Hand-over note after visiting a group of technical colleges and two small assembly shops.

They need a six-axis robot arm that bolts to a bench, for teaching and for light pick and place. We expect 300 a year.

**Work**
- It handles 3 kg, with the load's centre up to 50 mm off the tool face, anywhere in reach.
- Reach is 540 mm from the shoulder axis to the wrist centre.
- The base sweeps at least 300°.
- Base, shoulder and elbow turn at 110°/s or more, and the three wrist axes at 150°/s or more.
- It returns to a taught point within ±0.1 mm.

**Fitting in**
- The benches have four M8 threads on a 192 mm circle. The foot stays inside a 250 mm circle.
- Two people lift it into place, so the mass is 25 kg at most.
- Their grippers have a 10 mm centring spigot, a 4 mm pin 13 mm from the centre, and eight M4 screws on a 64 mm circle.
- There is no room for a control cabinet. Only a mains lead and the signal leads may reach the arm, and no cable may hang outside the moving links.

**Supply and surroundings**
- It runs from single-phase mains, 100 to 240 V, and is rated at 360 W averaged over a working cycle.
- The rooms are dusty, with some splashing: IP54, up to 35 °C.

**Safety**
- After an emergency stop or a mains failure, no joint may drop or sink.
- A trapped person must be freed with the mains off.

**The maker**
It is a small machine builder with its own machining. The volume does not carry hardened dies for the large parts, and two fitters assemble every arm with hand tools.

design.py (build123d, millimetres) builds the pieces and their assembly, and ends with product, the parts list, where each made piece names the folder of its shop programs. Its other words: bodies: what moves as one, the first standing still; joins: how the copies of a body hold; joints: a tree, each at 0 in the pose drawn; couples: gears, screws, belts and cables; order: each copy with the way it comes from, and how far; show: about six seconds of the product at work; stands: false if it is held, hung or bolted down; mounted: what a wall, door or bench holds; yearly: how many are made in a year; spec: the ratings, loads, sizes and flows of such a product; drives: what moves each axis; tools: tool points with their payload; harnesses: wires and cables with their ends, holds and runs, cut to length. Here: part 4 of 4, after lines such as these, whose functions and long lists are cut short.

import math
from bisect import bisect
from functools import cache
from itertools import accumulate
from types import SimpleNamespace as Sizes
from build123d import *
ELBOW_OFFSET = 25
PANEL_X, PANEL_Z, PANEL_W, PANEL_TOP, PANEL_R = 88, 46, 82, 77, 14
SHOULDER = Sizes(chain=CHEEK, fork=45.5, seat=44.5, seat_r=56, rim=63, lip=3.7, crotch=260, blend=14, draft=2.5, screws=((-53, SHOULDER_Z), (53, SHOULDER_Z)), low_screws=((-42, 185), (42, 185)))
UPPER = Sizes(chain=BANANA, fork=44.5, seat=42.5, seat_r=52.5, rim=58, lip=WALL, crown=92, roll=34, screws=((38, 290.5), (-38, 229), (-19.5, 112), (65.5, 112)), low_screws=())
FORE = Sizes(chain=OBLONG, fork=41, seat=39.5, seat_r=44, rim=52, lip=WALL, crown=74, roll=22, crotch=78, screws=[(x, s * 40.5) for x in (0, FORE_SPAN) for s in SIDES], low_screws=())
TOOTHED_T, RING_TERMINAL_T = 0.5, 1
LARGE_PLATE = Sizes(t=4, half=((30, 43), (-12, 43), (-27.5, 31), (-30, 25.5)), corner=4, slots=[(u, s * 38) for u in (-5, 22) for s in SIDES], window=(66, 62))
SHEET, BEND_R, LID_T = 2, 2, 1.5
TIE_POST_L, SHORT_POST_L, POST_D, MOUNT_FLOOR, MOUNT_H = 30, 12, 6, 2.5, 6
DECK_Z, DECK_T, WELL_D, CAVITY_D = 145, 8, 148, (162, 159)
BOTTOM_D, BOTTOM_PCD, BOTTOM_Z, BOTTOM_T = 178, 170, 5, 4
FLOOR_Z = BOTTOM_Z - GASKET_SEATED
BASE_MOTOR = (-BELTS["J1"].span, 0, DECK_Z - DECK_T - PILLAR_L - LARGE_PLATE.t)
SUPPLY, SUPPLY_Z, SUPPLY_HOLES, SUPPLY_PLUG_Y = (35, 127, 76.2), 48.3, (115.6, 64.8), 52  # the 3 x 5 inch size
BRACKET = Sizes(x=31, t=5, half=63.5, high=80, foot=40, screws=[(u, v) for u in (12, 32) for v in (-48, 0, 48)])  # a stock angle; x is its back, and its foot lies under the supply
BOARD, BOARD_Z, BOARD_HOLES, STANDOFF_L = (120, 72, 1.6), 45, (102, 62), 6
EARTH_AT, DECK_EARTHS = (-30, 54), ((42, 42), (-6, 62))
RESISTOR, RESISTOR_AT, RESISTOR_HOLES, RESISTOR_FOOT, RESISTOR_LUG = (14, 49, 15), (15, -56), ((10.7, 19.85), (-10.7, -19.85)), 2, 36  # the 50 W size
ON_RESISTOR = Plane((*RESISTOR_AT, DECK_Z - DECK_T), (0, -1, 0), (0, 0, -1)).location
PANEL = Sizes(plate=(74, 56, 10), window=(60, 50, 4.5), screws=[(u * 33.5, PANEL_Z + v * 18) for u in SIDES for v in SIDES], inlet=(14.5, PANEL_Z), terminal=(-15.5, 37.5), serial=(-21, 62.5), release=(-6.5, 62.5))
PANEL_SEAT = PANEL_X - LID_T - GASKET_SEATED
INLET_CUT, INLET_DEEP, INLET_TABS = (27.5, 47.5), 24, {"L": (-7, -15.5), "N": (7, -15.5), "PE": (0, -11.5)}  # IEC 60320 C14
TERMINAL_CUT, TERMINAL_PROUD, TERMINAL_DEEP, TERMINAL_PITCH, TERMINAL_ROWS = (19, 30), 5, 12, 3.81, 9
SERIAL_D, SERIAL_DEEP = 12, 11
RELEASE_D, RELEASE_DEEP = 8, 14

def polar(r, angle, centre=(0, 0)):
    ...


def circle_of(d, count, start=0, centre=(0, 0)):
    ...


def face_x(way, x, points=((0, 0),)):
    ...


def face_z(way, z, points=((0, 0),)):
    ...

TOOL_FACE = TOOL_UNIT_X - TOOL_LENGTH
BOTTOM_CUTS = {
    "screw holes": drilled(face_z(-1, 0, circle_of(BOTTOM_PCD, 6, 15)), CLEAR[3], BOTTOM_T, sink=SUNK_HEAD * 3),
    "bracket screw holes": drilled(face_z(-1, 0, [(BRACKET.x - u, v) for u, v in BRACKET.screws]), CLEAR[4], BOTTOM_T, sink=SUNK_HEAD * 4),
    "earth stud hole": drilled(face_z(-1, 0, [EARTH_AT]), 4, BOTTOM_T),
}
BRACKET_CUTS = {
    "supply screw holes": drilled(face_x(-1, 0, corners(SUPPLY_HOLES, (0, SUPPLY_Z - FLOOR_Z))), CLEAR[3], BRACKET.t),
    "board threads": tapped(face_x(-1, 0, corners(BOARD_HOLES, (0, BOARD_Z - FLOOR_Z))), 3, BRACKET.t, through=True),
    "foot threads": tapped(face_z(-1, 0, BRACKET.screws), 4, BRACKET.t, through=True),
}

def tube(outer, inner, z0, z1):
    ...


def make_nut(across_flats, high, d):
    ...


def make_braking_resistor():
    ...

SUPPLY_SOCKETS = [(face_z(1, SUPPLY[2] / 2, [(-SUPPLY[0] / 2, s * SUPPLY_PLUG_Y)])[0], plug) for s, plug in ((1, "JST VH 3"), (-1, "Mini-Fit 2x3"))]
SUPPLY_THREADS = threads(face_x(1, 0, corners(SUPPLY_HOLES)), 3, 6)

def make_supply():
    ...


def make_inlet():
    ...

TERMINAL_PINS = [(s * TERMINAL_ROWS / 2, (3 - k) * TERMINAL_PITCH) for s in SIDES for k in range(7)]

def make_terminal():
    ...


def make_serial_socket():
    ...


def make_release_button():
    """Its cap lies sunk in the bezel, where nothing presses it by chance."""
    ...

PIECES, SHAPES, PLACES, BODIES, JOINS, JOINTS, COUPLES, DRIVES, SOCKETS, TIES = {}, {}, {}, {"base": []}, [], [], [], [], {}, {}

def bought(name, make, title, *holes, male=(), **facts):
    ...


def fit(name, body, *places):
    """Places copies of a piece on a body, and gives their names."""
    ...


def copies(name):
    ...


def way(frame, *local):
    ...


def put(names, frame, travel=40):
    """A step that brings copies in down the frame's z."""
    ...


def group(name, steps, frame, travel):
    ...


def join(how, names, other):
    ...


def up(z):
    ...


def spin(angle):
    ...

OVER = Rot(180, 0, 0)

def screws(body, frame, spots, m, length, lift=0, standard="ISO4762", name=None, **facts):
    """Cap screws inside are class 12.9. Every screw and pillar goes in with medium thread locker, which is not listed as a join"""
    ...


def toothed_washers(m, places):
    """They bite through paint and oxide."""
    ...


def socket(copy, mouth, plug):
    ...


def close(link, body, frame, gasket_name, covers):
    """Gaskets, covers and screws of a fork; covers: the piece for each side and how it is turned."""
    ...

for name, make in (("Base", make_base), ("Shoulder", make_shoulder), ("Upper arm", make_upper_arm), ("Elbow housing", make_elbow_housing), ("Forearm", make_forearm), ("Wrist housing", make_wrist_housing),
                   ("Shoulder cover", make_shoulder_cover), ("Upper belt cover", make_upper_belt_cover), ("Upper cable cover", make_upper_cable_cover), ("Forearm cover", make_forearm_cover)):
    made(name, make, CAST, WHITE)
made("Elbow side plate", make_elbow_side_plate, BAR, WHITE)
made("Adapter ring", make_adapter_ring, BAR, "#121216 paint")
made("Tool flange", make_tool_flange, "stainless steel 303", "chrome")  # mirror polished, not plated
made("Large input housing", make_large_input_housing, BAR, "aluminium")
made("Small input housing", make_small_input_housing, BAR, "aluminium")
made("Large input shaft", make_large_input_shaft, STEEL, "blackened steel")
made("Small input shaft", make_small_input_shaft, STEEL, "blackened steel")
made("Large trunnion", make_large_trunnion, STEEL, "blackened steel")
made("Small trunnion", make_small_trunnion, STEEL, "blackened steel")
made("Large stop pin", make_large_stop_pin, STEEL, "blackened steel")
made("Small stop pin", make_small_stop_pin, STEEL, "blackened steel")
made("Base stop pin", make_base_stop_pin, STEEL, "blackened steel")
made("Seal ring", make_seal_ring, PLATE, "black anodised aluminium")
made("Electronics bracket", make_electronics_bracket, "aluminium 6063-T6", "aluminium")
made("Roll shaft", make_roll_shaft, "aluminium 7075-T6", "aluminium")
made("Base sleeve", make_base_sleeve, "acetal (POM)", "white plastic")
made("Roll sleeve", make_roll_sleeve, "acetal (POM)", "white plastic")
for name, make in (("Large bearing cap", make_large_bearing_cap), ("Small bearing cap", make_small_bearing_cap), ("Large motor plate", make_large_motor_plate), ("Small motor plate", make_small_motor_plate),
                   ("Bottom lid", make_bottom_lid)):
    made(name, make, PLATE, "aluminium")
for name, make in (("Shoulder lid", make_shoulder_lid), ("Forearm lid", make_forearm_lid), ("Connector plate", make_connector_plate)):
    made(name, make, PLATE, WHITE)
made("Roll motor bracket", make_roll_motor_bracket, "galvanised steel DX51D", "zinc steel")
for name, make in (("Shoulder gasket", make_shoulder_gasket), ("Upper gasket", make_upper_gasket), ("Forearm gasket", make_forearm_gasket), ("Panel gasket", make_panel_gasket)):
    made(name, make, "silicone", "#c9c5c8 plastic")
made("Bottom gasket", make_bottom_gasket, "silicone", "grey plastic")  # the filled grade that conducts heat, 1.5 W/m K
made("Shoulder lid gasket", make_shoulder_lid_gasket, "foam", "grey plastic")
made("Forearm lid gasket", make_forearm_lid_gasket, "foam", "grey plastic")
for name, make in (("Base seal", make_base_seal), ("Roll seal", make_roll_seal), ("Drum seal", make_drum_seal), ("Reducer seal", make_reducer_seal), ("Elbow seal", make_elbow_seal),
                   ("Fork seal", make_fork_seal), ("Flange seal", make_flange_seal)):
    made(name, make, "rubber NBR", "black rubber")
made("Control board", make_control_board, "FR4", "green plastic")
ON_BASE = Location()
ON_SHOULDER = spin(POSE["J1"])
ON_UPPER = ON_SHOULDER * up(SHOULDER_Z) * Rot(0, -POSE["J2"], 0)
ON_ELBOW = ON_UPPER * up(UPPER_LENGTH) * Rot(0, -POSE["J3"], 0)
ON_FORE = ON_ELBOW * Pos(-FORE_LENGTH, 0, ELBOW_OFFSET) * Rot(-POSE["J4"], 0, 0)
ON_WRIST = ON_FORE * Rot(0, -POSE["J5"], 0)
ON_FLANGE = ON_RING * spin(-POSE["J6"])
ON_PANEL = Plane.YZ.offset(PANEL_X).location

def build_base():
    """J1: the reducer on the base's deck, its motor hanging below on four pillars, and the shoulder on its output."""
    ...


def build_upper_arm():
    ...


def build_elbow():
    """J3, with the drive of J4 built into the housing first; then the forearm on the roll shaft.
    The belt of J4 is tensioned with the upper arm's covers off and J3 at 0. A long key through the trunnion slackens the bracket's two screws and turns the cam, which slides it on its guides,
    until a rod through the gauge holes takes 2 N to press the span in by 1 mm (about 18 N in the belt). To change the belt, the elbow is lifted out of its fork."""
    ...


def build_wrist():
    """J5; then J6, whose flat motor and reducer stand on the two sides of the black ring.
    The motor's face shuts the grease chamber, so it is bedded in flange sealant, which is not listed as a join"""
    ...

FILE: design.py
def build_electronics():
    """Braking resistor and earth screws go on the bare underside of the deck. The panel's leads, like all others, hang out of the foot and are plugged in before supply and board go up with the lid.
    The supply's 19 W of loss run through bracket and lid, each joint with thermal paste, into the casting: about 1.6 K/W to the room."""
    b, rear = BRACKET, face_x(1, 0)[0]
    bracket, lid, supply_at = Pos(b.x, 0, FLOOR_Z) * spin(180), up(FLOOR_Z - BOTTOM_T), Pos(b.x - b.t, 0, SUPPLY_Z)
    board_holes, earths, plate_holes = [bracket * at for at in BRACKET_CUTS["board threads"].spots], face_z(-1, DECK_Z - DECK_T, DECK_EARTHS), face_x(1, PANEL_X, PANEL.screws)
    standoff = bought("Board standoff", lambda: tube(6, 3.2, 0, STANDOFF_L), f"aluminium round spacer M3 x {STANDOFF_L}, plain, outside 6", material="aluminium", finish="aluminium")
    supply = fit(bought("Power supply", make_supply, "enclosed power supply 3 x 5 inch, 100-240 V AC to 36 V DC, 16.7 A, 600 W, 900 W for 3 s, 95 % efficient, conduction cooled", SUPPLY_THREADS,
                        material="aluminium", finish="aluminium", grams=520), "base", supply_at)
    SOCKETS["supply"] = [socket(supply[0], supply_at * mouth, plug) for mouth, plug in SUPPLY_SOCKETS]
    nut = bought("Earth nut", lambda: make_nut(7, 3.2, 4), "ISO4032 M4")
    inlet = bought("Mains inlet", make_inlet, "IEC C14 power entry module 250 V 10 A, prewired switch and 8 A fuse, snap-in, with panel and plug seals, IP54", material="PA6", finish="black plastic", grams=28)
    terminal = bought("Terminal block", make_terminal, "potted panel feed-through spring terminal block 3.81 mm, 2 x 7 poles, 8 A, snap-in, with panel seal", material="PA6", finish="#4fae32 plastic", grams=11)
    serial = bought("Serial socket", make_serial_socket, "round panel socket M12, 3 pins, sealed, for RS-232", male=[(SERIAL_D, 1, SERIAL_DEEP)], material="brass", finish="nickel", grams=7)
    serial_nut = bought("Socket nut", lambda: make_nut(14, 2.5, SERIAL_D), "panel nut M12 x 1", material="brass", finish="nickel", threads=[{"male": False, "d": SERIAL_D, "pitch": 1, "from": [0, 0, 0], "to": [0, 0, 2.5]}])
    button = bought("Brake release button", make_release_button, "momentary push button M8, 1 NO, 1 A at 24 V DC, sealed, IP65", male=[(RELEASE_D, 0.75, RELEASE_DEEP)], material="brass", finish="nickel", grams=4)
    button_nut = bought("Button nut", lambda: make_nut(10, 2, RELEASE_D), "panel nut M8 x 0.75", material="brass", finish="nickel", threads=[{"male": False, "d": RELEASE_D, "pitch": 0.75, "from": [0, 0, 0], "to": [0, 0, 2]}])
    resistor = bought("Braking resistor", make_braking_resistor, "aluminium housed wirewound resistor 3.9 ohm, 50 W, 500 W for 2 s", material="aluminium", finish="#b8963e paint", grams=32)
    return [
        put(fit(resistor, "base", ON_RESISTOR), OVER, 140), screws("base", ON_RESISTOR, face_z(1, RESISTOR_FOOT, RESISTOR_HOLES), 3, 8),
        put(fit("Panel gasket", "base", Plane.YZ.offset(PANEL_SEAT).location), rear),
        *group("panel", [{"put": fit("Connector plate", "base", ON_PANEL * up(-LID_T))},
                         put(fit(button, "base", ON_PANEL * Pos(*PANEL.release)), rear), put(fit(button_nut, "base", ON_PANEL * Pos(*PANEL.release, -LID_T) * OVER * spin(30)), rear * OVER, 15),
                         put(fit(serial, "base", ON_PANEL * Pos(*PANEL.serial)), rear), put(fit(serial_nut, "base", ON_PANEL * Pos(*PANEL.serial, -LID_T) * OVER), rear * OVER, 15),
                         *(put(join("snap", fit(name, "base", ON_PANEL * Pos(*at)), "Connector plate-1"), rear) for name, at in ((inlet, PANEL.inlet), (terminal, PANEL.terminal)))], rear, 45),
        toothed_washers(3, plate_holes), screws("base", ON_BASE, plate_holes, 3, 8, TOOTHED_T, "ISO7380", name="Panel screw", finish="stainless steel"),
        toothed_washers(4, earths), screws("base", ON_BASE, earths, 4, 8, TOOTHED_T + RING_TERMINAL_T, name="Earth screw", finish="zinc steel"),
        *group("electronics", [
            {"put": fit("Electronics bracket", "base", bracket)}, put(supply, rear * OVER), screws("base", supply_at, SUPPLY_THREADS.spots, 3, 10, b.t, "ISO7380"),
            put(fit(standoff, "base", *board_holes), rear), put(fit("Control board", "base", *face_x(1, b.x + STANDOFF_L, [(0, BOARD_Z)])), rear),
            screws("base", ON_BASE, board_holes, 3, 12, STANDOFF_L + BOARD[2]),
            *group("lid", [{"put": fit("Bottom lid", "base", lid)},
                           put(join("press", fit(bought("Earth stud", lambda: tube(4, 0, 0, 15), "STUD M4x15"), "base", lid * Pos(*EARTH_AT)), "Bottom lid-1"), OVER, 20)], OVER, 40),
            screws("base", lid, BOTTOM_CUTS["bracket screw holes"].spots, 4, 8, standard="ISO10642"), toothed_washers(4, [Pos(*EARTH_AT, FLOOR_Z)]),
            *(put(fit(nut, "base", Pos(*EARTH_AT, FLOOR_Z + TOOTHED_T + z)), ON_BASE, 15) for z in (0, 3.2 + RING_TERMINAL_T)),
            put(fit("Bottom gasket", "base", up(FLOOR_Z)), ON_BASE, 110)], OVER, 110),
        screws("base", lid, BOTTOM_CUTS["screw holes"].spots, 3, 10, standard="ISO10642")]


ORDER = [
    *build_base(), *build_electronics(), *build_upper_arm(), *build_elbow(), *build_wrist(),
    *close(SHOULDER, "shoulder", ON_SHOULDER, "Shoulder gasket", (("Shoulder cover", spin(180)), ("Shoulder cover", spin(0)))),
    *close(UPPER, "upper arm", ON_UPPER, "Upper gasket", (("Upper belt cover", spin(0)), ("Upper cable cover", spin(0)))),
    *close(FORE, "forearm", ON_FORE, "Forearm gasket", (("Forearm cover", OVER), ("Forearm cover", spin(0)))),
]


# Wiring
# Mains  100-240 V, 6.3 A: inlet, with switch and an 8 A fuse in the live core, to the supply. Earth goes to a screw of its own in the casting, by a strap on to the lid, and by toothed washers to the connector plate.
# +36V   16.7 A from the supply to the board, 25 A for 3 s; all six axes at rated torque and full speed take 622 W, for 1.5 s at most, as J5 then reaches the end of its range. The stop switches Q5 and Q6 (100 V, 300 A) pass it in series to four fused feeds:
#        BASE (J1, 5 A, AWG20), SHOULDER (J2, 8 A, two AWG20), ELBOW (J3, 4 A, AWG22) and WRIST (J4 to J6, 5 A, AWG20 and AWG22). The servos of J2 and J3 loop the later feeds through; from J2 down, three AWG20 share the return.
#        Above 39 V a comparator switches the braking resistor in, which then takes 390 W. Its 4 A time-lag fuse opens if it stays on.
# +24V   2 A from the board's converter: through K2 the line BRAKE (0.55 A), on which the brake coils of J2 and J3 lie directly, and through a 0.5 A resettable fuse the terminal block.
# +3V3   0.5 A from the board's second converter: controller, CAN and RS-232.
# Each servo carries its own driver and encoder. CANH and CANL are a twisted pair of their own, and the servo of J6 ends the bus. There is no fan.
# The stop button has two contacts, from USER to STOP1 and to STOP2. If either opens, its latch relay (K1, K3) falls and the controller brakes all axes under power within 0.5 s.
# After 0.55 to 0.66 s, whatever it does, that channel's timer cuts the motor supply and BRAKE. Only a new press of RESET pulls the latches in; the controller then proves each switch by MID and MOTOR before it starts.
# While the release button in the rear panel is held, both brakes lift without motor supply, stop circuit or controller; with the mains off it takes 24 V from a battery on AUX and GND. The arm is held up by hand meanwhile.
# Only J2 and J3 have brakes. Without supply each servo shorts its windings, so a loaded wrist sinks slowly.
# The arm's leads are loose ETFE robot wires in a braid: AWG20 bears 2550 degrees of twist a metre each way, AWG22 2990. In a fork the lead is tied at the far web, runs along the axis into the cover's dome, and arcs down to the cheek.
# No two plugs on the board have the same series and pin count: the supply has a Mini-Fit 2x3, the arm a Mini-Fit 2x5 and the base servo a Micro-Fit 2x3.
BOARD_PLUGS = {"J1": ("GND",) * 3 + ("+36V",) * 3, "J2": ("CANH", "CANL", None, "BASE", "GND"), "J3": ("BRAKE", "GND", "GND", "GND", "CANH", "SHOULDER", "SHOULDER", "ELBOW", "WRIST", "CANL"),
               "J4": ("USER", "USER", "STOP1", "STOP2", "RESET", "GND", "IN1", "IN2", "IN3", "OUT1", "OUT2", "OUT3", "AUX", "GND"), "J5": ("TX", "RX", "GND", "RELEASE", "BRAKE"), "J7": ("DUMP", "RESISTOR")}
FEEDS = {"BASE": ("AWG20", "red", 3.3), "SHOULDER": ("AWG20", "red", 7.3), "ELBOW": ("AWG22", "grey", 3.4), "WRIST": ("AWG20", "violet", 4.6)}  # amps at rated output, with 85 % in the servos
ROBOT_WIRE, BRAKE_AMPS = "ETFE flex", 0.55
POST_R = POST_D / 2 + 0.1
THREADED = {"fitted_in_place": True}  # the housing goes on once the wires are through the sleeve


def along(frame, *points):
    return [list((frame * Pos(*point)).position) for point in points]


def on_board(ref):
    return {"board": "Control board-1", "ref": ref}


def on_mount(key, bundle):
    copy, at = TIES[key]
    return {"tie": copy, "at": along(at, (5, 0, MOUNT_H + bundle / 2))[0], "along": way(at, 1, 0, 0)}


def on_post(key, bundle, angle, height, heading=(0, 0, 1)):
    copy, at = TIES[key]
    return {"tie": copy, "at": along(at, (*polar(POST_R + bundle / 2, angle), height))[0], "along": way(at, *heading)}


def feed(net, start, end, gauge=None, amps=None):
    """A feed and its return; start and end: their two pins in each plug."""
    size, colour, full = FEEDS[net]
    return [[name, f"from.{a}", f"to.{b}", f"{gauge or size} {ROBOT_WIRE} {shade}", amps or full] for name, shade, a, b in zip((net, "GND"), (colour, "black"), start, end)]


def can_pair(start=(1, 2), end=(1, 2)):
    return [[net, f"from.{a}", f"to.{b}", f"AWG26 {ROBOT_WIRE} {colour}, twisted pair", 0.05] for net, colour, a, b in zip(("CANH", "CANL"), ("yellow", "white"), start, end)]


def brake_wire(start, end):
    return [["BRAKE", f"from.{start}", f"to.{end}", f"AWG24 {ROBOT_WIRE} orange", BRAKE_AMPS]]


def arm_feeds():
    """Through J1, pin to pin; the wires of one net share its current."""
    plug = BOARD_PLUGS["J3"]
    nets = FEEDS | {"GND": ("AWG20", "black", BRAKE_AMPS + sum(amps for net, (_, _, amps) in FEEDS.items() if net in plug))}
    return [[net, f"from.{pin}", f"to.{pin}", f"{nets[net][0]} {ROBOT_WIRE} {nets[net][1]}", round(nets[net][2] / plug.count(net), 2)] for pin, net in enumerate(plug, 1) if net in nets]


def servo_lead(name, after, start, end, holds, run, wires):
    return {"name": name, "after": after, "ends": {"from": start, "to": end}, "holds": holds, "runs": [{"via": ["from", *run, "to"], "cover": "braid"}], "wires": wires}


def panel_end(copy, centre, deep, pins):
    back = ON_PANEL * Pos(*centre, -deep)
    return {"on": copy, "by": "solder", "at": list(back.position), "out": [-1, 0, 0], "pins": {str(pin): at for pin, at in enumerate(along(back, *pins), 1)}}


def panel_lead(name, ref, ends, wire, colours, *runs, **holds):
    """The pins of the ends go in turn to those of the board's plug."""
    pins = [f"{key}.{pin}" for key, end in ends.items() for pin in end["pins"]]
    return {"name": name, "after": "Terminal block-1", "ends": ends | {"board": on_board(ref)}, "holds": holds, "runs": [{"via": via, "cover": "sleeve"} for via in runs],
            "wires": [[net, pin, f"board.{k}", f"{wire} {colour}", BRAKE_AMPS] for k, (net, pin, colour) in enumerate(zip(BOARD_PLUGS[ref], pins, colours.split()), 1)]}


def inlet_tab(pole, out):
    return {"on": "Mains inlet-1", "by": "flag", "at": along(ON_PANEL * Pos(*PANEL.inlet), (*INLET_TABS[pole], -INLET_DEEP - 5))[0], "out": [0, 0, out]}


def deck_earth(k, out):
    return {"on": f"Earth screw-{k}", "by": "ring M4", "at": [*DECK_EARTHS[k - 1], DECK_Z - DECK_T - TOOTHED_T], "out": out, "row": [0, 0, -1]}


def later(item, key):
    """An end or a hold that is closed once that tie mount or post is in."""
    return item | {"after": TIES[key][0]}


TO_J1, TO_J2, TO_J3, TO_WRIST = 3.4, 5.3, 4.3, 3.2  # the leads' diameters
HARNESSES = [
    {"name": "Mains", "after": "Terminal block-1", "ends": {"live": inlet_tab("L", 1), "neutral": inlet_tab("N", 1), "supply": SOCKETS["supply"][0]},
     "holds": {"fork": {"at": [59, 33, 56], "along": [0, 0.5, 1]}},
     "runs": [{"via": via, "cover": "sleeve"} for via in (["live", 37, "fork"], ["neutral", 26, "fork"], ["fork", 125, [56, 44, 82], [42, 54, 112], [20, 54, 116], "supply"])],
     "wires": [["L", "live.1", "supply.1", "0.75 mm2 brown 600 V", 6.3], ["N", "neutral.1", "supply.3", "0.75 mm2 blue 600 V", 6.3]]},
    {"name": "Earth", "after": "Terminal block-1", "ends": {"inlet": inlet_tab("PE", -1), "deck": deck_earth(1, [1, 0, 0]) | {"after": "Earth screw-1"}},
     "holds": {"wall": {"by": "tape", "on": "Base-1", "at": [68.6, 38, 84], "along": [0, 0, 1]}},
     "runs": [["inlet", 102, [62, 28, 15], [67, 36, 36], "wall", 62, [68, 38, 120], "deck"]], "wires": [["PE", "inlet.1", "deck.1", "0.75 mm2 green-yellow 600 V"]]},
    {"name": "Lid strap", "after": "Earth screw-2", "ends": {"deck": deck_earth(2, [-1, 0, 0]),
                                                            "stud": {"on": "Earth stud-1", "by": "ring M4", "at": [*EARTH_AT, FLOOR_Z + TOOTHED_T + 3.2], "out": [-0.8, -0.6, 0], "row": [0, 0, 1]}},
     "runs": [["deck", 260, [-36, 60, 112], [-2, 70, 92], [-28, 62, 60], [-62, 40, 52], [-58, 42, 18], "stud"]], "wires": [["PE", "deck.1", "stud.1", "0.75 mm2 green-yellow 600 V"]]},
    {"name": "Supply lead", "after": "Control board-1", "ends": {"supply": SOCKETS["supply"][1], "board": on_board("J1")}, "runs": [["supply", 62, [26, -45, 113], "board"]],
     "wires": [[net, f"supply.{pin}", f"board.{pin}", f"AWG18 silicone {'black' if net == 'GND' else 'red'}", 5.6] for pin, net in enumerate(BOARD_PLUGS["J1"], 1)]},
    {"name": "Resistor lead", "after": "Braking resistor-1", "holds": {"fork": {"at": [52, -36, 128], "along": [0.3, 1, 0]}},
     "ends": {"board": on_board("J7"), **{name: {"on": "Braking resistor-1", "by": "solder", "at": [RESISTOR_AT[0] + s * (RESISTOR_LUG - 2), RESISTOR_AT[1] + 1, DECK_Z - DECK_T - RESISTOR[2] / 2], "out": [0, 1, 0]}
                                                     for name, s in (("near", 1), ("far", -1))}},
     "runs": [["fork", 150, [66, -20, 128], [66, 14, 128], [50, 24, 118], [44, 14, 100], "board"], ["near", 17, "fork"], ["far", 88, [15, -43, 131], "fork"]],
     "wires": [["DUMP", "board.1", "far.1", "AWG20 silicone grey", 3.6], ["RESISTOR", "board.2", "near.1", "AWG20 silicone red", 3.6]]},
    panel_lead("Stop and I/O", "J4", {"panel": panel_end("Terminal block-1", PANEL.terminal, TERMINAL_DEEP, TERMINAL_PINS)}, "AWG24", "red red yellow orange green black white grey violet white grey violet red black",
               ["panel", 142, [60, -22, 56], [62, -8, 92], [58, 20, 108], "board"]),
    panel_lead("Serial and release", "J5", {"socket": panel_end("Serial socket-1", PANEL.serial, SERIAL_DEEP, circle_of(5, 3, 90)), "button": panel_end("Brake release button-1", PANEL.release, RELEASE_DEEP, circle_of(3, 2))},
               "AWG26", "yellow white black red orange", ["socket", 38, "fork"], ["button", 28, "fork"], ["fork", 100, [66, 20, 110], [50, 38, 104], "board"], fork={"at": [69, -5, 84], "along": [0, 0.4, 1]}),
    servo_lead("Lead to J1", "@J1 motor unit", on_board("J2"), SOCKETS["J1"][0],
               {"pillar": {"tie": "Pillar M4x40-3", "at": along(Pos(*BASE_MOTOR) * Pos(*LARGE_PLATE.slots[2]), (0, -3.8 - TO_J1 / 2, 20))[0], "along": [-0.65, 0, -0.75]}},
               [150, [42, -6, 116], [32, -16, 108], [24, -26, 90], [4, -34, 92], [-2, -40, 114], [-14, -42, 118], "pillar", 112, [-44, -48, 76], [-43, -54, 30]], can_pair() + feed("BASE", (4, 5), (3, 4))),
    servo_lead("Lead to J2", TIES["J1 post"][0], on_board("J3"), later(SOCKETS["J2"][0], "J2 mount 2") | THREADED,
               {"base": on_post("deck post", TO_J2, -70, 26, (0.9, 0.33, -0.3)), "hub": on_post("J1 post", TO_J2, -110, 9, (0.8, -0.3, 0.5)), "cheek": later(on_mount("J2 mount 1", TO_J2), "J2 mount 2")},
               [135, [44, -26, 104], [44, -44, 112], [66, -26, 112], "base", 154, [25, 8, 94], [0, 0, 104], [0, 0, 160], "hub", 132, [27, 11, 185], [39, 20, 196], [37, 48, 230], [36, 60, 252], "cheek", 58, [23, 61, 290]],
               can_pair((5, 10), (5, 10)) + brake_wire(1, 1) + arm_feeds()),
    servo_lead("Lead to J3", TIES["J3 mount 2"][0], SOCKETS["J2"][1], SOCKETS["J3"][0], {"cheek": on_mount("J2 mount 2", TO_J3), "post": on_post("J2 post", TO_J3, -90, 10),
               "motor": {"by": "tape", "on": "Elbow servo encoder and driver-1", "at": along(ON_UPPER, (42.5, 44, 103))[0], "along": way(ON_UPPER, -0.06, 0.85, 0.5)}, "next": on_mount("J3 mount 1", TO_J3)},
               [39, "cheek", 132, [-10, 74, 318], *along(ON_UPPER, (0, 66, 0), (0, 40, 0)), "post", 128, *along(ON_UPPER, (12, 9, 35), (42, 26, 86)), "motor", 41, "next", 48, *along(ON_UPPER, (36, 59, 152))],
               can_pair((1, 5), (1, 5)) + brake_wire(6, 6) + feed("ELBOW", (7, 3), (7, 3)) + feed("WRIST", (8, 4), (8, 4))),
    servo_lead("Lead to J4", TIES["J4 mount"][0], later(SOCKETS["J3"][1], "J3 mount 2"), SOCKETS["J4"][0], {"cheek": later(on_mount("J3 mount 2", TO_WRIST), "J3 mount 2"), "post": on_post("J3 post", TO_WRIST, -90, 9, (0.5, 0, -0.85))},
               [70, "cheek", 146, *along(ON_UPPER, (1, 74, 235)), *along(ON_ELBOW, (0, 64, 0), (0, 30, 0)), "post", 62, *along(ON_ELBOW, (30, -5, 3), (42, 3, -10))],
               can_pair() + feed("WRIST", (3, 4), (3, 4), "AWG22")),
    servo_lead("Lead to J5", TIES["J4 mount"][0], SOCKETS["J4"][1], later(SOCKETS["J5"][0], "J5 mount 1") | THREADED, {"elbow": on_mount("J4 mount", TO_WRIST), "neck": later(on_post("J4 post", TO_WRIST, 180, 8), "J4 post")},
               [95, *along(ON_ELBOW, (40, 20, -22), (42, 14, 12)), "elbow", 152, *along(ON_ELBOW, (-30, 0, ELBOW_OFFSET), (-110, 0, ELBOW_OFFSET)), "neck", 70, *along(ON_FORE, (132, 14, 6), (114, 25, 7))],
               can_pair() + feed("WRIST", (3, 4), (3, 4), "AWG22", 3)),
    servo_lead("Lead to J6", TIES["J5 mount 1"][0], SOCKETS["J5"][1], SOCKETS["J6"][0], {"cheek": on_mount("J5 mount 1", TO_WRIST), "post": on_post("J5 post", TO_WRIST, 0, 10)},
               [65, *along(ON_FORE, (97, 42, -7)), "cheek", 126, *along(ON_FORE, (24, 64, -2), (0, 54, 0), (0, 25, 0)), "post", 85, *along(ON_WRIST, (14, -6, -12), (0, 0, -24), (-12, 0, -8))], can_pair() + feed("WRIST", (3, 4), (3, 4), "AWG22", 1.3)),
]

if __name__ == "__main__":
    assembly = Compound(children=[
        *copies("Base"),  # Base
        *copies("Shoulder"),  # Shoulder
        *copies("Upper arm"),  # Upper arm
        *copies("Elbow housing"),  # Elbow housing
        *copies("Forearm"),  # Forearm
        *copies("Wrist housing"),  # Wrist housing
        *copies("Shoulder cover"),  # Shoulder cover
        *copies("Upper belt cover"),  # Upper belt cover
        *copies("Upper cable cover"),  # Upper cable cover
        *copies("Forearm cover"),  # Forearm cover
        *copies("Elbow side plate"),  # Elbow side plate
        *copies("Adapter ring"),  # Adapter ring
        *copies("Tool flange"),  # Tool flange
        *copies("Large input housing"),  # Large input housing
        *copies("Small input housing"),  # Small input housing
        *copies("Large input shaft"),  # Large input shaft
        *copies("Small input shaft"),  # Small input shaft
        *copies("Large trunnion"),  # Large trunnion
        *copies("Small trunnion"),  # Small trunnion
        *copies("Large stop pin"),  # Large stop pin
        *copies("Small stop pin"),  # Small stop pin
        *copies("Base stop pin"),  # Base stop pin
        *copies("Seal ring"),  # Seal ring
        *copies("Electronics bracket"),  # Electronics bracket
        *copies("Roll shaft"),  # Roll shaft
        *copies("Base sleeve"),  # Base sleeve
        *copies("Roll sleeve"),  # Roll sleeve
        *copies("Large bearing cap"),  # Large bearing cap
        *copies("Small bearing cap"),  # Small bearing cap
        *copies("Large motor plate"),  # Large motor plate
        *copies("Small motor plate"),  # Small motor plate
        *copies("Bottom lid"),  # Bottom lid
        *copies("Shoulder lid"),  # Shoulder lid
        *copies("Forearm lid"),  # Forearm lid
        *copies("Connector plate"),  # Connector plate
        *copies("Roll motor bracket"),  # Roll motor bracket
        *copies("Shoulder gasket"),  # Shoulder gasket
        *copies("Upper gasket"),  # Upper gasket
        *copies("Forearm gasket"),  # Forearm gasket
        *copies("Panel gasket"),  # Panel gasket
        *copies("Bottom gasket"),  # Bottom gasket
        *copies("Shoulder lid gasket"),  # Shoulder lid gasket
        *copies("Forearm lid gasket"),  # Forearm lid gasket
        *copies("Base seal"),  # Base seal
        *copies("Roll seal"),  # Roll seal
        *copies("Drum seal"),  # Drum seal
        *copies("Reducer seal"),  # Reducer seal
        *copies("Elbow seal"),  # Elbow seal
        *copies("Fork seal"),  # Fork seal
        *copies("Flange seal"),  # Flange seal
        *copies("Control board"),  # Control board
        *copies("Hollow reducer 20 housing"),  # Hollow reducer 20 housing
        *copies("Hollow reducer 20 output"),  # Hollow reducer 20 output
        *copies("Hollow reducer 20 input"),  # Hollow reducer 20 input
        *copies("Ring pulley HTD 3M 45T"),  # Ring pulley HTD 3M 45T
        *copies("Cap screw M3x12"),  # Cap screw M3x12
        *copies("Pulley HTD 3M 30T bore 11"),  # Pulley HTD 3M 30T bore 11
        *copies("Key 4x4x12"),  # Key 4x4x12
        *copies("Set screw M3x4"),  # Set screw M3x4
        *copies("Pillar M4x40"),  # Pillar M4x40
        *copies("Pillar M3x30"),  # Pillar M3x30
        *copies("Cap screw M3x16"),  # Cap screw M3x16
        *copies("Base servo stator"),  # Base servo stator
        *copies("Base servo rotor"),  # Base servo rotor
        *copies("Base servo encoder and driver"),  # Base servo encoder and driver
        *copies("Cap screw M4x10"),  # Cap screw M4x10
        *copies("Belt 201"),  # Belt 201
        *copies("Stop dowel"),  # Stop dowel
        *copies("Button screw M3x6"),  # Button screw M3x6
        *copies("Cap screw M4x12"),  # Cap screw M4x12
        *copies("Pillar M3x12"),  # Pillar M3x12
        *copies("Board standoff"),  # Board standoff
        *copies("Power supply"),  # Power supply
        *copies("Earth nut"),  # Earth nut
        *copies("Mains inlet"),  # Mains inlet
        *copies("Terminal block"),  # Terminal block
        *copies("Serial socket"),  # Serial socket
        *copies("Socket nut"),  # Socket nut
        *copies("Brake release button"),  # Brake release button
        *copies("Button nut"),  # Button nut
        *copies("Braking resistor"),  # Braking resistor
        *copies("Cap screw M3x8"),  # Cap screw M3x8
        *copies("Toothed washer M3"),  # Toothed washer M3
        *copies("Panel screw"),  # Panel screw
        *copies("Toothed washer M4"),  # Toothed washer M4
        *copies("Earth screw"),  # Earth screw
        *copies("Button screw M3x10"),  # Button screw M3x10
        *copies("Earth stud"),  # Earth stud
        *copies("Sunk screw M4x8"),  # Sunk screw M4x8
        *copies("Sunk screw M3x10"),  # Sunk screw M3x10
        *copies("Reducer 25 circular spline"),  # Reducer 25 circular spline
        *copies("Reducer 25 flexspline"),  # Reducer 25 flexspline
        *copies("Reducer 25 wave generator"),  # Reducer 25 wave generator
        *copies("Dowel 3x10"),  # Dowel 3x10
        *copies("Cap screw M6x20"),  # Cap screw M6x20
        *copies("Bearing 6810 outer ring"),  # Bearing 6810 outer ring
        *copies("Bearing 6810 inner ring"),  # Bearing 6810 inner ring
        *copies("Stop buffer"),  # Stop buffer
        *copies("Bearing 6801 outer ring"),  # Bearing 6801 outer ring
        *copies("Bearing 6801 inner ring"),  # Bearing 6801 inner ring
        *copies("Bearing 6001 outer ring"),  # Bearing 6001 outer ring
        *copies("Bearing 6001 inner ring"),  # Bearing 6001 inner ring
        *copies("Lip seal 15"),  # Lip seal 15
        *copies("Spacer ring 12"),  # Spacer ring 12
        *copies("Plain pulley HTD 3M 45T bore 12"),  # Plain pulley HTD 3M 45T bore 12
        *copies("O-ring 65.5"),  # O-ring 65.5
        *copies("Button screw M3x8"),  # Button screw M3x8
        *copies("End washer 13"),  # End washer 13
        *copies("Key 4x4x8"),  # Key 4x4x8
        *copies("End washer 15"),  # End washer 15
        *copies("Cap screw M4x16"),  # Cap screw M4x16
        *copies("Shoulder servo stator"),  # Shoulder servo stator
        *copies("Shoulder servo rotor"),  # Shoulder servo rotor
        *copies("Shoulder servo brake"),  # Shoulder servo brake
        *copies("Shoulder servo encoder and driver"),  # Shoulder servo encoder and driver
        *copies("Belt 354"),  # Belt 354
        *copies("Tie mount"),  # Tie mount
        *copies("Reducer 17 circular spline"),  # Reducer 17 circular spline
        *copies("Reducer 17 flexspline"),  # Reducer 17 flexspline
        *copies("Reducer 17 wave generator"),  # Reducer 17 wave generator
        *copies("Sunk screw M5x14"),  # Sunk screw M5x14
        *copies("Bearing 6806 outer ring"),  # Bearing 6806 outer ring
        *copies("Bearing 6806 inner ring"),  # Bearing 6806 inner ring
        *copies("Bearing 688 outer ring"),  # Bearing 688 outer ring
        *copies("Bearing 688 inner ring"),  # Bearing 688 inner ring
        *copies("Bearing 608 outer ring"),  # Bearing 608 outer ring
        *copies("Bearing 608 inner ring"),  # Bearing 608 inner ring
        *copies("Lip seal 10"),  # Lip seal 10
        *copies("Spacer ring 8"),  # Spacer ring 8
        *copies("Plain pulley HTD 3M 28T bore 8"),  # Plain pulley HTD 3M 28T bore 8
        *copies("O-ring 44.5"),  # O-ring 44.5
        *copies("End washer 9"),  # End washer 9
        *copies("Key 2x2x6"),  # Key 2x2x6
        *copies("End washer 11"),  # End washer 11
        *copies("Cap screw M3x14"),  # Cap screw M3x14
        *copies("Pulley HTD 3M 20T bore 8"),  # Pulley HTD 3M 20T bore 8
        *copies("Key 2x2x12"),  # Key 2x2x12
        *copies("Elbow servo stator"),  # Elbow servo stator
        *copies("Elbow servo rotor"),  # Elbow servo rotor
        *copies("Elbow servo brake"),  # Elbow servo brake
        *copies("Elbow servo encoder and driver"),  # Elbow servo encoder and driver
        *copies("Belt 381"),  # Belt 381
        *copies("Hollow reducer 14 housing"),  # Hollow reducer 14 housing
        *copies("Hollow reducer 14 output"),  # Hollow reducer 14 output
        *copies("Hollow reducer 14 input"),  # Hollow reducer 14 input
        *copies("Ring pulley GT2 60T"),  # Ring pulley GT2 60T
        *copies("Cap screw M3x10"),  # Cap screw M3x10
        *copies("Pulley GT2 40T bore 8"),  # Pulley GT2 40T bore 8
        *copies("Bearing 6812 outer ring"),  # Bearing 6812 outer ring
        *copies("Bearing 6812 inner ring"),  # Bearing 6812 inner ring
        *copies("Wrist servo stator"),  # Wrist servo stator
        *copies("Wrist servo rotor"),  # Wrist servo rotor
        *copies("Wrist servo encoder and driver"),  # Wrist servo encoder and driver
        *copies("Cap screw M3x6"),  # Cap screw M3x6
        *copies("Guide screw"),  # Guide screw
        *copies("Cam screw"),  # Cam screw
        *copies("Belt 204"),  # Belt 204
        *copies("Sunk screw M3x8"),  # Sunk screw M3x8
        *copies("Cap screw M3x25"),  # Cap screw M3x25
        *copies("Reducer 14 circular spline"),  # Reducer 14 circular spline
        *copies("Reducer 14 flexspline"),  # Reducer 14 flexspline
        *copies("Reducer 14 wave generator"),  # Reducer 14 wave generator
        *copies("Plain pulley GT2 30T bore 8"),  # Plain pulley GT2 30T bore 8
        *copies("Pulley GT2 30T bore 8"),  # Pulley GT2 30T bore 8
        *copies("Belt 270"),  # Belt 270
        *copies("Tool servo stator"),  # Tool servo stator
        *copies("Tool servo rotor"),  # Tool servo rotor
        *copies("Tool servo encoder and driver"),  # Tool servo encoder and driver
        *copies("Tool servo shaft seal"),  # Tool servo shaft seal
        *copies("O-ring 50"),  # O-ring 50
        *copies("O-ring 70"),  # O-ring 70
        *copies("O-ring 86.5"),  # O-ring 86.5
        *copies("Cap screw M3x20"),  # Cap screw M3x20
        *copies("Cover screw M3x12"),  # Cover screw M3x12
        *copies("Cover screw M3x10"),  # Cover screw M3x10
    ])

product = {
    "name": "Six-axis desktop robot arm, 3 kg, 540 mm",
    "yearly": 300,
    "pieces": PIECES,
    "bodies": BODIES,
    "joins": JOINS,
    "joints": JOINTS,
    "couples": COUPLES,
    "drives": sorted(DRIVES, key=lambda drive: drive["joint"]),
    "tools": [{"on": "Tool flange-1", "at": list((ON_FLANGE * up(TOOL_FACE)).position), "payload_kg": 3}],  # with its centre up to 50 off the face: J3 then needs 23.7 of its 31 N m, and J4 5.7 of 7.8
    "harnesses": HARNESSES,
    "order": ORDER,
    "stands": False,
    "mounted": ["Base-1"],
    "show": [
        {"move": {"J1": -60, "J2": 25, "J3": 5, "J4": 5, "J5": 45}, "seconds": 1.1},
        {"move": {"J2": 45, "J3": 0, "J5": 30, "J6": 90}, "seconds": 0.7},
        {"move": {"J1": 30, "J2": -15, "J3": -45, "J4": 95, "J5": -70, "J6": -100}, "seconds": 1.4},
        {"move": {"J1": 120, "J2": 40, "J3": 5, "J4": 5, "J5": 30, "J6": -280}, "seconds": 1.4},
        {"move": {"J1": 0, "J2": 0, "J3": 0, "J4": 0, "J5": 0, "J6": 0}, "seconds": 2},
    ],
    "spec": {
        "grams": 21000,
        "volts": 230,
        "watts": 360,
        "ip": 54,  # all six joints, the covers, rear panel and bottom lid have seals, and the panel's parts are sealed types; the inlet is tight with its plug in
    },
}
